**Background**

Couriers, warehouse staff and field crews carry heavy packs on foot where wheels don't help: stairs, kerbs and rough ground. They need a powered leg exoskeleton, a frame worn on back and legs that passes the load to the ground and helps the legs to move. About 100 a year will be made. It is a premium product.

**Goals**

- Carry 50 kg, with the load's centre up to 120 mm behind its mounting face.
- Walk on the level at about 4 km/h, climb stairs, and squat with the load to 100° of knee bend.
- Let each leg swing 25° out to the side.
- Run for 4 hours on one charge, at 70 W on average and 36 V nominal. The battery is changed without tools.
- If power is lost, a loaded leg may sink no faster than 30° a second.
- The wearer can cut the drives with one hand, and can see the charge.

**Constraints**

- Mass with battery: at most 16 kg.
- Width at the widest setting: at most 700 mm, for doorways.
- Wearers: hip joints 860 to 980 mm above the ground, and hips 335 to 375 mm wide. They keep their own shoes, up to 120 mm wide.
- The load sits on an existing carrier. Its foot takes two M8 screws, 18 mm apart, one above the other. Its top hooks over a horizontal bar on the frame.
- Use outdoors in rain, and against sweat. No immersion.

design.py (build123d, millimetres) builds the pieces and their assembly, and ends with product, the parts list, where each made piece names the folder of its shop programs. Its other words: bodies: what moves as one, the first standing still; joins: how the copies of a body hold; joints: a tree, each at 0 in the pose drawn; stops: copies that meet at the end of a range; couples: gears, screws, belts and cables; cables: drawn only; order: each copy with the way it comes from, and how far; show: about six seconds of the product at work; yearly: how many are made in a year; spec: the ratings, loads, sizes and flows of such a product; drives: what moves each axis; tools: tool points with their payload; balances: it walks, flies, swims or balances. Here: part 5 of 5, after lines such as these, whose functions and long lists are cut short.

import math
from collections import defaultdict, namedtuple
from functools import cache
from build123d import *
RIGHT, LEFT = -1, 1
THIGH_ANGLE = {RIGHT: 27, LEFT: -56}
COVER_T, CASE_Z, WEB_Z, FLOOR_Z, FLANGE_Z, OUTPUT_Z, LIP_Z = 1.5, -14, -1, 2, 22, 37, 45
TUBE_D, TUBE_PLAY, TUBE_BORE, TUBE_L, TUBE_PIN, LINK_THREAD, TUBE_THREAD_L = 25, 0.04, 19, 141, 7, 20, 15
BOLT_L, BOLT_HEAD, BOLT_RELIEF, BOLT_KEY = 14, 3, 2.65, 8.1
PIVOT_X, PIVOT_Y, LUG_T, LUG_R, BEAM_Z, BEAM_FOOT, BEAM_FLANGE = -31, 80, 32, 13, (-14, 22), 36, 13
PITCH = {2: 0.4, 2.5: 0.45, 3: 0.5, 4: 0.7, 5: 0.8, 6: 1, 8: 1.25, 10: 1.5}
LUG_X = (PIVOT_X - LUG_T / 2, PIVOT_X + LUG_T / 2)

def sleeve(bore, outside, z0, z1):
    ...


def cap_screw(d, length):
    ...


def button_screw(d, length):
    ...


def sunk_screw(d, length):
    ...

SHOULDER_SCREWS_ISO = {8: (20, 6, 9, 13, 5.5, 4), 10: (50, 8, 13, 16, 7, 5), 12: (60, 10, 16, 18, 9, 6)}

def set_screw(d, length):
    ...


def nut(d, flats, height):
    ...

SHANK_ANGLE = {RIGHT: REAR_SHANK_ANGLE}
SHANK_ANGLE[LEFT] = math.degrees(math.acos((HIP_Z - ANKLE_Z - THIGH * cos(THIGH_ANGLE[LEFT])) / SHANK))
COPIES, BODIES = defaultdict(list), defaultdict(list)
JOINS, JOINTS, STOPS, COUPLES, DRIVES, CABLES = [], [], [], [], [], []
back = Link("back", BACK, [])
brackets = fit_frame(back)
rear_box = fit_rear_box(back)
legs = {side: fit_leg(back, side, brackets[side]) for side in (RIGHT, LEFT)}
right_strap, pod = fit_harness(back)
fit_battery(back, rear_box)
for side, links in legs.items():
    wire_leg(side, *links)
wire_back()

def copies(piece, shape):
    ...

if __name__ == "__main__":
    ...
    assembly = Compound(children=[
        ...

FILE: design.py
        *copies("Screw M3x20, thread lock", cap_screw(3, 20)),  # Screw M3x20, thread lock
        *copies("Screw M3x25, thread lock", cap_screw(3, 25)),  # Screw M3x25, thread lock
        *copies("Screw M4x20, thread lock", cap_screw(4, 20)),  # Screw M4x20, thread lock
        *copies("Screw M5x12", cap_screw(5, 12)),  # Screw M5x12
        *copies("Screw M5x12, thread lock", cap_screw(5, 12)),  # Screw M5x12, thread lock
        *copies("Screw M5x16, thread lock", cap_screw(5, 16)),  # Screw M5x16, thread lock
        *copies("Screw M5x20, thread lock", cap_screw(5, 20)),  # Screw M5x20, thread lock
        *copies("Screw M6x12, thread lock", cap_screw(6, 12)),  # Screw M6x12, thread lock
        *copies("Screw M6x20", cap_screw(6, 20)),  # Screw M6x20
        *copies("Black screw M3x8", cap_screw(3, 8)),  # Black screw M3x8
        *copies("Black screw M3x10, thread lock", cap_screw(3, 10)),  # Black screw M3x10, thread lock
        *copies("Black screw M6x40, thread lock", cap_screw(6, 40)),  # Black screw M6x40, thread lock
        *copies("Button screw M3x6, thread lock", button_screw(3, 6)),  # Button screw M3x6, thread lock
        *copies("Button screw M4x8, thread lock", button_screw(4, 8)),  # Button screw M4x8, thread lock
        *copies("Button screw M4x10, thread lock", button_screw(4, 10)),  # Button screw M4x10, thread lock
        *copies("Button screw M4x12", button_screw(4, 12)),  # Button screw M4x12
        *copies("Button screw M4x12, thread lock", button_screw(4, 12)),  # Button screw M4x12, thread lock
        *copies("Button screw M5x16, thread lock", button_screw(5, 16)),  # Button screw M5x16, thread lock
        *copies("Button screw M5x25, thread lock", button_screw(5, 25)),  # Button screw M5x25, thread lock
        *copies("Button screw M6x30, thread lock", button_screw(6, 30)),  # Button screw M6x30, thread lock
        *copies("Sunk screw M3x6, thread lock", sunk_screw(3, 6)),  # Sunk screw M3x6, thread lock
        *copies("Sunk screw M3x8", sunk_screw(3, 8)),  # Sunk screw M3x8
        *copies("Sunk screw M3x10, thread lock", sunk_screw(3, 10)),  # Sunk screw M3x10, thread lock
        *copies("Sunk screw M4x12, thread lock", sunk_screw(4, 12)),  # Sunk screw M4x12, thread lock
        *copies("Sunk screw M6x20, thread lock", sunk_screw(6, 20)),  # Sunk screw M6x20, thread lock
        *copies("Set screw M5x6, thread lock", set_screw(5, 6)),  # Set screw M5x6, thread lock
        *copies("Set screw M8x25, thread lock", set_screw(8, 25)),  # Set screw M8x25, thread lock
        *copies("Washer M4", sleeve(4.3, 9, 0, 0.8)),  # Washer M4
        *copies("Lock nut M4", nut(4, 7, 5)),  # Lock nut M4
        *copies("Lock nut M8", nut(8, 13, 9.2)),  # Lock nut M8
        *copies("Lock nut M10", nut(10, 16, 11.4)),  # Lock nut M10
        *copies("Insert M2", sleeve(2, 3, -3, 0)),  # Insert M2
        *copies("Insert M3", sleeve(3, 4, -4, 0)),  # Insert M3
        *copies("Insert M4", sleeve(4, 5, -6, 0)),  # Insert M4
    ])

ALLOY, LIGHT, SHEET, STEEL = "aluminium 7075-T6", "aluminium 6061-T6", "aluminium 5052-H32", "alloy steel 42CrMo4"
RACE, STAINLESS = "bearing steel 100Cr6", "stainless steel 303"  # the rotor shaft is of non-magnetic steel, for the encoder magnet in its end
NYLON, FABRIC, FOAM, FELT, RUBBER, FR4 = "PA12", "fabric", "foam", "felt", "rubber", "FR4"  # straps of polyester webbing, pads of EVA in stretch nylon, stop pads of urethane, gaskets of EPDM
SILVER, GREY, BLACK = "#e4e9f0 anodised aluminium", "#a3adba anodised aluminium", "#26282b anodised aluminium"
PAINT, BLUE_GREY, CLOTH, SOFT, MASK = "#25282c paint", "#464b5c paint", "#1d1e20 fabric", "black rubber", "green plastic"
CARBON, PADDING = "carbon fibre", "#303236 fabric"
HIP_REDUCER = "strain wave gear set, size 25, 160:1, high torque, 87 N m rated at 2000 rpm, 140 on average, 229 peak"
KNEE_REDUCER = "strain wave gear set, size 20, 100:1, high torque, 52 N m rated at 2000 rpm, 64 on average, 107 peak"
OUTPUT_BEARING = "crossed roller bearing CRBS 508 V UU, full complement, 50 x 66 x 8"
IDLER = "toothed idler pulley HTD 3M, 30 teeth, on two ball bearings 6702 ZZ"
MOTOR = "frameless brushless motor 60 x 14, 36 V 400 W, 7800 rpm, 0.52 N m rated, 1.2 N m peak"


def made(folder, material, finish, **more):
    return {"folder": folder, "material": material, "finish": finish, **more}


def bought(name, finish, grams, material="steel C45", **more):
    return {"bought": name, "finish": finish, "material": material, "grams": grams, **more}


def thread(male, d, z0, z1, pitch=None, at=(0, 0)):
    return {"male": male, "d": d, "pitch": pitch or PITCH[d], "from": [*at, z0], "to": [*at, z1]}


def bought_pin(d, grams):
    length, size, run = SHOULDER_SCREWS_ISO[d][:3]
    return bought(f"shoulder screw ISO 7379 {d} x {length}, M{size} for {run} mm, 12.9, hardened and ground", "steel", grams, STEEL, threads=[thread(True, size, -length, -length - run)])

def stride(seconds, right, left, sway=0):
    move = {}
    for side, name, (thigh, shank, sole) in ((RIGHT, "right", right), (LEFT, "left", left)):
        move[f"{name} hip"] = round(THIGH_ANGLE[side] - thigh, 1)
        move[f"{name} knee"] = round(shank - thigh - SHANK_ANGLE[side] + THIGH_ANGLE[side], 1)
        move[f"{name} ankle pitch"] = round(shank - sole - SHANK_ANGLE[side], 1)
        out = max(side * sway, 0)
        move.update({f"{name} abduction": out / 2, f"{name} thigh hinge": out, f"{name} ankle roll": -1.5 * out, f"{name} ankle twist": 1.5 * out})
    return {"move": move, "seconds": seconds}


TRAILING, LEADING = [(THIGH_ANGLE[side], SHANK_ANGLE[side], 0) for side in (RIGHT, LEFT)]
LIFTING, PASSING, REACHING, LOADED, STANDING = (8, 68, 30), (-48, 52, 14), (-72, 18, -8), (-48, 27, 0), (-18, 46, 0)

product = {
    "name": "Powered load-carrying leg exoskeleton",
    "yearly": 100,
    "pieces": {
        "Crossmember": made("crossmember", ALLOY, BLACK),
        "Right bracket": made("right_bracket", ALLOY, SILVER),
        "Left bracket": made("left_bracket", ALLOY, SILVER),
        "Rod block": made("rod_block", ALLOY, BLACK),
        "Rod bar": made("rod_bar", LIGHT, SILVER),
        "Top bar": made("top_bar", LIGHT, SILVER),
        "Back plate": made("back_plate", ALLOY, BLACK),
        "Back pad": made("back_pad", FOAM, CLOTH),
        "Back pad cover": made("back_pad_cover", FABRIC, PADDING),
        "Lumbar mount": made("lumbar_mount", LIGHT, SILVER),
        "Lumbar plate": made("lumbar_plate", ALLOY, BLACK),
        "Lumbar pad": made("lumbar_pad", FOAM, CLOTH),
        "Lumbar pad cover": made("lumbar_pad_cover", FABRIC, PADDING),
        "Waist belt": made("waist_belt", FABRIC, CLOTH),
        "Chest band": made("chest_band", FABRIC, CLOTH),
        "Belt pad": made("belt_pad", FOAM, CLOTH),
        "Belt pad cover": made("belt_pad_cover", FABRIC, PADDING),
        "Shoulder pad": made("shoulder_pad", FOAM, CLOTH),
        "Shoulder pad cover": made("shoulder_pad_cover", FABRIC, PADDING),
        "Chest pad": made("chest_pad", FOAM, CLOTH),
        "Chest pad cover": made("chest_pad_cover", FABRIC, PADDING),
        "Shoulder strap": made("shoulder_strap", FABRIC, CLOTH),
        "Lanyard": made("lanyard", FABRIC, CLOTH),
        "Stop pod": made("stop_pod", NYLON, PAINT),
        "Pod lid": made("pod_lid", NYLON, PAINT),
        "Rear box": made("rear_box", NYLON, PAINT),
        "Rear lid": made("rear_lid", NYLON, PAINT),
        "Rear lid gasket": made("rear_lid_gasket", FOAM, SOFT),
        "Battery case": made("battery_case", NYLON, BLUE_GREY),
        "Battery lid": made("battery_lid", NYLON, BLUE_GREY),
        "Cell cushion": made("cell_cushion", FOAM, SOFT),
        "Main board": made("main_board", FR4, MASK),
        "Knuckle": made("knuckle", ALLOY, BLACK),
        "Knuckle cap": made("knuckle_cap", ALLOY, BLACK),
        "Cross tube": made("cross_tube", ALLOY, BLACK, threads=[thread(False, LINK_THREAD, 0, -TUBE_THREAD_L, 1)]),
        "Link bolt": made("link_bolt", ALLOY, BLACK, threads=[thread(True, LINK_THREAD, -BOLT_RELIEF, -BOLT_L, 1)]),
        "Short link": made("short_link", ALLOY, BLACK),
        "Hip housing": made("hip_housing", ALLOY, BLACK),
        "Hip cover": made("hip_cover", NYLON, PAINT),
        "Hip cover gasket": made("hip_cover_gasket", FOAM, SOFT),
        "Hip disc": made("hip_disc", LIGHT, SILVER),
        "Hip belt cover": made("hip_belt_cover", SHEET, BLACK),
        "Hip belt gasket": made("hip_belt_gasket", FOAM, SOFT),
        "Hip pad": made("hip_pad", FOAM, CLOTH),
        "Hip pad cover": made("hip_pad_cover", FABRIC, PADDING),
        "Hip clevis": made("hip_clevis", ALLOY, SILVER),
        "Thigh slide": made("thigh_slide", ALLOY, BLACK),
        "Thigh pad": made("thigh_pad", FOAM, CLOTH),
        "Thigh pad cover": made("thigh_pad_cover", FABRIC, PADDING),
        "Thigh housing": made("thigh_housing", ALLOY, GREY),
        "Thigh belt cover": made("thigh_belt_cover", SHEET, GREY),
        "Thigh belt gasket": made("thigh_belt_gasket", FOAM, SOFT),
        "Thigh panel": made("thigh_panel", LIGHT, GREY),
        "Thigh panel gasket": made("thigh_panel_gasket", FOAM, SOFT),
        "Panel bulkhead": made("panel_bulkhead", FOAM, SOFT),
        "Motor cap": made("motor_cap", LIGHT, GREY),
        "Motor cap seal": made("motor_cap_seal", FOAM, SOFT),
        "Knee cap": made("knee_cap", LIGHT, GREY),
        "Knee ring": made("knee_ring", LIGHT, SILVER),
        "Right shank arm": made("right_shank_arm", ALLOY, BLACK),
        "Left shank arm": made("left_shank_arm", ALLOY, BLACK),
        "Shank clamp": made("shank_clamp", LIGHT, SILVER),
        "Ankle eye": made("ankle_eye", ALLOY, BLACK),
        "Ankle link": made("ankle_link", ALLOY, BLACK),
        "Right heel block": made("right_heel_block", LIGHT, BLACK),
        "Left heel block": made("left_heel_block", LIGHT, BLACK),
        "Right sole plate": made("right_sole_plate", ALLOY, BLACK),
        "Left sole plate": made("left_sole_plate", ALLOY, BLACK),
        "Toe plate": made("toe_plate", ALLOY, BLACK),
        "Strap post": made("strap_post", LIGHT, BLACK),
        "Tread": made("tread", RUBBER, SOFT),
        "Toe tread": made("toe_tread", RUBBER, SOFT),
        "Toe leaf": made("toe_leaf", "PP", "#2c2d30 plastic"),
        "Heel strap, outer": made("outer_heel_strap", FABRIC, CLOTH),
        "Heel strap, inner": made("inner_heel_strap", FABRIC, CLOTH),
        "Instep strap, outer": made("outer_instep_strap", FABRIC, CLOTH),
        "Instep strap, inner": made("inner_instep_strap", FABRIC, CLOTH),
        "Toe strap, outer": made("outer_toe_strap", FABRIC, CLOTH),
        "Toe strap, inner": made("inner_toe_strap", FABRIC, CLOTH),
        "Rotor shaft": made("rotor_shaft", STAINLESS, "steel"),
        "Rotor shaft, hip": made("hip_rotor_shaft", STAINLESS, "steel"),
        "Input shaft": made("input_shaft", STAINLESS, "steel"),
        "Input shaft, hip": made("hip_input_shaft", STAINLESS, "steel"),
        "Gear seat": made("gear_seat", ALLOY, SILVER),
        "Bearing sleeve": made("bearing_sleeve", ALLOY, SILVER),
        "Gear plate": made("gear_plate", LIGHT, SILVER),
        "Gear plate, hip": made("hip_gear_plate", ALLOY, SILVER),
        "Output flange": made("output_flange", ALLOY, SILVER),
        "Output flange, hip": made("hip_output_flange", ALLOY, SILVER),
        "Motor plate": made("motor_plate", LIGHT, SILVER),
        "Idler eccentric": made("idler_eccentric", ALLOY, SILVER),
        "Stop pad": made("stop_pad", RUBBER, SOFT),
        "Felt ring": made("felt_ring", FELT, CLOTH),
        "Encoder board": made("encoder_board", FR4, MASK),
        "Drive board": made("drive_board", FR4, MASK),
        "Back rod": bought("carbon fibre tube 18 x 14, roll-wrapped and ground, cut to 395 and drilled", "#4a4c4f plastic", 61, CARBON),
        "Upper tube": bought("telescopic carbon fibre tube 22 x 18.2, roll-wrapped and ground, cut to 257", "#26282b plastic", 47, CARBON),
        "Lower tube": bought("carbon fibre tube 18 x 14, roll-wrapped and ground, cut to 225 and drilled", "#26282b plastic", 35, CARBON),
        "Circular spline": bought(KNEE_REDUCER, "steel", 125),
        "Flexspline": bought(KNEE_REDUCER, "steel", 40),
        "Wave generator": bought(KNEE_REDUCER, "steel", 115),
        "Circular spline, hip": bought(HIP_REDUCER, "steel", 185),
        "Flexspline, hip": bought(HIP_REDUCER, "steel", 65),
        "Wave generator, hip": bought(HIP_REDUCER, "steel", 170),
        "Output bearing inner ring": bought(OUTPUT_BEARING, "steel", 40, RACE),
        "Output bearing outer ring": bought(OUTPUT_BEARING, "steel", 40, RACE),
        "Inner ring shim": bought("shim ring 50 x 56, 0.1 to 0.3 thick, chosen to fit", "steel", 0.8, material="spring steel"),
        "Outer ring shim": bought("shim ring 60 x 66, 0.1 to 0.3 thick, chosen to fit", "steel", 0.9, material="spring steel"),
        "Motor stator": bought(MOTOR, "copper", 175, material="electrical steel M270-35A"),
        "Motor rotor": bought(MOTOR, "steel", 80),
        "Bearing 6800 inner ring": {"bought": "BEARING 6800"},
        "Bearing 6800 outer ring": {"bought": "BEARING 6800"},
        "Bearing 686 inner ring": {"bought": "BEARING 686"},
        "Bearing 686 outer ring": {"bought": "BEARING 686"},
        "Wave spring": bought("wave spring washer 18.7 x 15.5, free height 1.4, for a 19 mm bearing", "steel", 0.3, material="spring steel"),
        "Motor pulley": bought("timing pulley HTD 3M, 24 teeth, flanged, D bore 8", "aluminium", 10, material=LIGHT),
        "Input pulley": bought("timing pulley HTD 3M, 32 teeth, D bore 8", "aluminium", 14, material=LIGHT),
        "Hip belt": bought("toothed belt HTD 228-3M-9, 3 mm pitch", SOFT, 5.5, material="rubber CR"),
        "Knee belt": bought("toothed belt HTD 462-3M-9, 3 mm pitch", SOFT, 11, material="rubber CR"),
        "Pulley washer": bought("wide washer 3.2 x 12 x 0.8", "steel", 0.7),
        "Belt idler": bought(IDLER, "aluminium", 11, LIGHT),
        "Belt idler inner rings": bought(IDLER, "steel", 3, RACE),
        "Encoder magnet": bought("NdFeB disc magnet 6 x 3, magnetised across its diameter", "steel", 0.6),
        "Thermal pad": bought("thermal gap pad 26 x 40 x 3.5, squeezed to 3, 3 W/mK", "light blue plastic", 8, material="silicone"),
        "Short relay": bought("power relay 29 x 12.7 x 15.7 for circuit boards, coil 12 V 0.4 W, changeover contact 16 A", "black plastic", 14, material="PA6"),
        "Cover standoff": bought("hex standoff M3 x 13, male and female", "steel", 1.6, threads=[thread(True, 3, 0, -4), thread(False, 3, WEB_Z - CASE_Z, WEB_Z - CASE_Z - 7)]),
        "Elbow bush": bought("right-angle strain-relief bush, split, for 7 mm cable in a 12 mm hole", "black plastic", 3, material="PA6"),
        "Brake resistor": bought("aluminium-housed brake resistor 10 ohm 50 W, with two leads", "#b8a05a anodised aluminium", 30, material=LIGHT),
        "Load cell": bought("through-hole load cell sensor 2 kN, 12.3 x 22 x 8, full bridge, with lead and plug", "blackened steel", 16),
        "Thrust washer": bought("thrust washer 12 x 22 x 1.5, PTFE-lined bronze", "steel", 3, material="phosphor bronze"),
        "Twist bush": bought("plain bearing 12 x 14 x 10, PTFE-lined bronze", "bronze", 3, material="phosphor bronze"),
        "Instep buckle": bought("cam buckle for 25 mm webbing, aluminium, holds 1.5 kN", "#2456b0 anodised aluminium", 18, material=LIGHT),
        "Cam buckle": bought("flat cam buckle for 25 mm webbing, holds 500 N", "#2c2d30 plastic", 7, material="acetal (POM)"),
        "Strap anchor": bought("screw-on strap anchor for 25 mm webbing, M4, forged, holds 2 kN", BLACK, 4, material=ALLOY),
        "Bar tack": bought("bonded polyester sewing thread Tex 70, for a bar tack of 42 stitches", "#4a4c4f fabric", 0.05, material=FABRIC),
        "Bar tack, wide": bought("bonded polyester sewing thread Tex 70, for a bar tack of 84 stitches", "#4a4c4f fabric", 0.1, material=FABRIC),
        "Belt buckle": bought("side-release buckle for 50 mm webbing", "#2c2d30 plastic", 32, material="acetal (POM)"),
        "Chest buckle": bought("side-release buckle for 25 mm webbing", "#2c2d30 plastic", 14, material="acetal (POM)"),
        "Strap slider": bought("slider for 25 mm webbing", "aluminium", 6, material=LIGHT),
        "Belt slider": bought("three-bar slider for 50 mm webbing", "#2c2d30 plastic", 6, material="acetal (POM)"),
        "Chest slider": bought("three-bar slider for 25 mm webbing", "#2c2d30 plastic", 3, material="acetal (POM)"),
        "Stop button": bought("emergency stop button 16 mm, latching, two normally closed contacts, 48 V 1 A", "red plastic", 14, material="PC", threads=[thread(True, 16, 0, -10, 1)]),
        "Stop button nut": bought("panel nut M16 x 1", "black plastic", 1, material="PA6", threads=[thread(False, 16, 0, 3, 1)]),
        "Charge lamp": bought("sealed panel lamp 6 mm, LED red and green back to back, with two leads", "green plastic", 1.5, material="PC"),
        "Power switch": {"bought": "SWITCH rocker"},
        "Box grommet": bought("split grommet 8 x 3.2, for a 3 mm wall", SOFT, 0.4, material="rubber EPDM"),
        "Cover grommet": bought("split grommet 8 x 3.2, for a 1.5 mm wall", SOFT, 0.3, material="rubber EPDM"),
        "Vent membrane": bought("self-adhesive acoustic vent 12 mm, water-repellent polyester mesh", "black plastic", 0.1, material="PET"),
        "Lead potting": bought("silicone potting compound, neutral cure", "grey rubber", 1, material="silicone"),
        "Cable clip": bought("self-adhesive cable clip for 2.5 mm", "black plastic", 0.5, material="PA6"),
        "Cable tie 22": bought("cable tie 3.6 x 100", "black plastic", 0.3, material="PA6", flexible=True),
        "Cable tie 18": bought("cable tie 3.6 x 100", "black plastic", 0.3, material="PA6", flexible=True),
        "Cell pack": bought("lithium-ion battery 36 V 10 Ah, 10S2P 21700 in holders, with protection board 40 A, thermistor and plug", "blue plastic", 1490, material="PVC"),
        "Battery socket": bought("keyed blade socket, 2 poles, 60 V 60 A", "yellow plastic", 7, material="PA6-GF30 V0"),
        "Battery screw": bought("knurled thumb screw DIN 653 M4x12", "blackened steel", 6.2, threads=[thread(True, 4, 0, -12)]),
        "Bush 12": bought("flanged plain bearing 12 x 14 x 12, PTFE-lined bronze", "bronze", 5, material="phosphor bronze"),
        "Bush 10": bought("plain bearing 10 x 12 x 12, PTFE-lined bronze", "bronze", 3.2, material="phosphor bronze"),
        "Bush 8": bought("flanged plain bearing 8 x 10 x 5.5, PTFE-lined bronze", "bronze", 2, material="phosphor bronze"),
        "Hinge washer": bought("thrust washer 10 x 18 x 1, PTFE-lined bronze", "bronze", 1.3, material="phosphor bronze"),
        "Rest button": bought("rest button DIN 6321 form A 10 x 6, hardened and ground", "steel", 5, STEEL),
        "Shoulder screw 12x60": bought_pin(12, 78),
        "Shoulder screw 10x50": bought_pin(10, 45),
        "Shoulder screw 8x20, thread lock": bought_pin(8, 15),
        "Dowel 3x8": {"bought": "ISO2338 3x8"},
        "Dowel 4x8": {"bought": "ISO2338 4x8"},
        "Dowel 4x10": {"bought": "ISO2338 4x10"},
        "Dowel 4x18": {"bought": "ISO2338 4x18"},
        "Dowel 5x10": {"bought": "ISO2338 5x10"},
        "Screw M2x4, thread lock": {"bought": "ISO4762 M2x4", "finish": "#d5d9de zinc steel"},
        "Screw M2x12, thread lock": {"bought": "ISO4762 M2x12", "finish": "#d5d9de zinc steel"},
        "Screw M2.5x10, thread lock": {"bought": "ISO4762 M2.5x10", "finish": "#d5d9de zinc steel"},
        "Screw M3x6, thread lock": {"bought": "ISO4762 M3x6", "finish": "#d5d9de zinc steel"},
        "Screw M3x10, thread lock": {"bought": "ISO4762 M3x10", "finish": "#d5d9de zinc steel"},
        "Screw M3x12, thread lock": {"bought": "ISO4762 M3x12", "finish": "#d5d9de zinc steel"},
        "Screw M3x16, thread lock": {"bought": "ISO4762 M3x16", "finish": "#d5d9de zinc steel"},
        "Screw M3x20, thread lock": {"bought": "ISO4762 M3x20", "finish": "#d5d9de zinc steel"},
        "Screw M3x25, thread lock": {"bought": "ISO4762 M3x25", "finish": "#d5d9de zinc steel"},
        "Screw M4x20, thread lock": {"bought": "ISO4762 M4x20", "finish": "#d5d9de zinc steel"},
        "Screw M5x12": {"bought": "ISO4762 M5x12", "finish": "#d5d9de zinc steel"},
        "Screw M5x12, thread lock": {"bought": "ISO4762 M5x12", "finish": "#d5d9de zinc steel"},
        "Screw M5x16, thread lock": {"bought": "ISO4762 M5x16", "finish": "#d5d9de zinc steel"},
        "Screw M5x20, thread lock": {"bought": "ISO4762 M5x20", "finish": "#d5d9de zinc steel"},
        "Screw M6x12, thread lock": {"bought": "ISO4762 M6x12", "finish": "#d5d9de zinc steel"},
        "Screw M6x20": {"bought": "ISO4762 M6x20", "finish": "#d5d9de zinc steel"},
        "Black screw M3x8": {"bought": "ISO4762 M3x8", "finish": "blackened steel"},
        "Black screw M3x10, thread lock": {"bought": "ISO4762 M3x10", "finish": "blackened steel"},
        "Black screw M6x40, thread lock": {"bought": "ISO4762 M6x40", "finish": "blackened steel"},
        "Button screw M3x6, thread lock": {"bought": "ISO7380 M3x6"},
        "Button screw M4x8, thread lock": {"bought": "ISO7380 M4x8", "finish": "blackened steel"},
        "Button screw M4x10, thread lock": {"bought": "ISO7380 M4x10", "finish": "blackened steel"},
        "Button screw M4x12": {"bought": "ISO7380 M4x12", "finish": "blackened steel"},
        "Button screw M4x12, thread lock": {"bought": "ISO7380 M4x12", "finish": "blackened steel"},
        "Button screw M5x16, thread lock": {"bought": "ISO7380 M5x16"},
        "Button screw M5x25, thread lock": {"bought": "ISO7380 M5x25", "finish": "blackened steel"},
        "Button screw M6x30, thread lock": {"bought": "ISO7380 M6x30"},
        "Sunk screw M3x6, thread lock": {"bought": "ISO10642 M3x6", "finish": "#e4e9f0 zinc steel"},
        "Sunk screw M3x8": {"bought": "ISO10642 M3x8", "finish": "#e4e9f0 zinc steel"},
        "Sunk screw M3x10, thread lock": {"bought": "ISO10642 M3x10", "finish": "#e4e9f0 zinc steel"},
        "Sunk screw M4x12, thread lock": {"bought": "ISO10642 M4x12", "finish": "#e4e9f0 zinc steel"},
        "Sunk screw M6x20, thread lock": {"bought": "ISO10642 M6x20", "finish": "#e4e9f0 zinc steel"},
        "Set screw M5x6, thread lock": {"bought": "ISO4026 M5x6", "finish": "blackened steel"},
        "Set screw M8x25, thread lock": {"bought": "ISO4026 M8x25", "finish": "blackened steel"},
        "Washer M4": {"bought": "ISO7089 M4", "finish": "blackened steel"},
        "Lock nut M4": {"bought": "ISO10511 M4", "finish": "blackened steel"},
        "Lock nut M8": {"bought": "ISO7040 M8", "finish": "#d5d9de zinc steel"},
        "Lock nut M10": {"bought": "ISO7040 M10", "finish": "#d5d9de zinc steel"},
        "Insert M2": {"bought": "INSERT M2x3"},
        "Insert M3": {"bought": "INSERT M3x4"},
        "Insert M4": {"bought": "INSERT M4x6"},
    },
    "bodies": dict(BODIES),
    "joins": JOINS,
    "joints": JOINTS,
    "stops": STOPS,
    "couples": COUPLES,
    "drives": DRIVES,
    "tools": [{"on": "Crossmember-1", "at": back.point(LUG_X[0], 0, sum(BEAM_Z) / 2), "payload_kg": 50}],  # where the load's carrier, an accessory, is screwed on
    # Payload and frame ask 54 N m of each hip standing upright, and 108 of the hip that stands alone: a wearer leans some 15 degrees, which leaves 100.
    # Over a stride that is 72 N m as a root mean square, against the drive's 83 rated and the gear's 140 on average.
    # Level walking asks 41 of the knee that bears. One knee holds the load to 54 degrees of bend, and two to the full squat; on a stair the wearer adds 20 N m.
    "balances": True,
    "cables": CABLES,
    "order": back.steps,
    "show": [
        stride(0.8, LIFTING, LOADED), stride(0.7, PASSING, (-38, 34, 0), -8), stride(0.7, REACHING, STANDING), stride(0.8, LEADING, TRAILING),
        stride(0.8, LOADED, LIFTING), stride(0.7, (-38, 34, 0), PASSING, 8), stride(0.7, STANDING, REACHING), stride(0.8, TRAILING, LEADING),
    ],
    "spec": {"grams": 16000, "volts": 36, "watts": 70, "run_hours": 4},
}
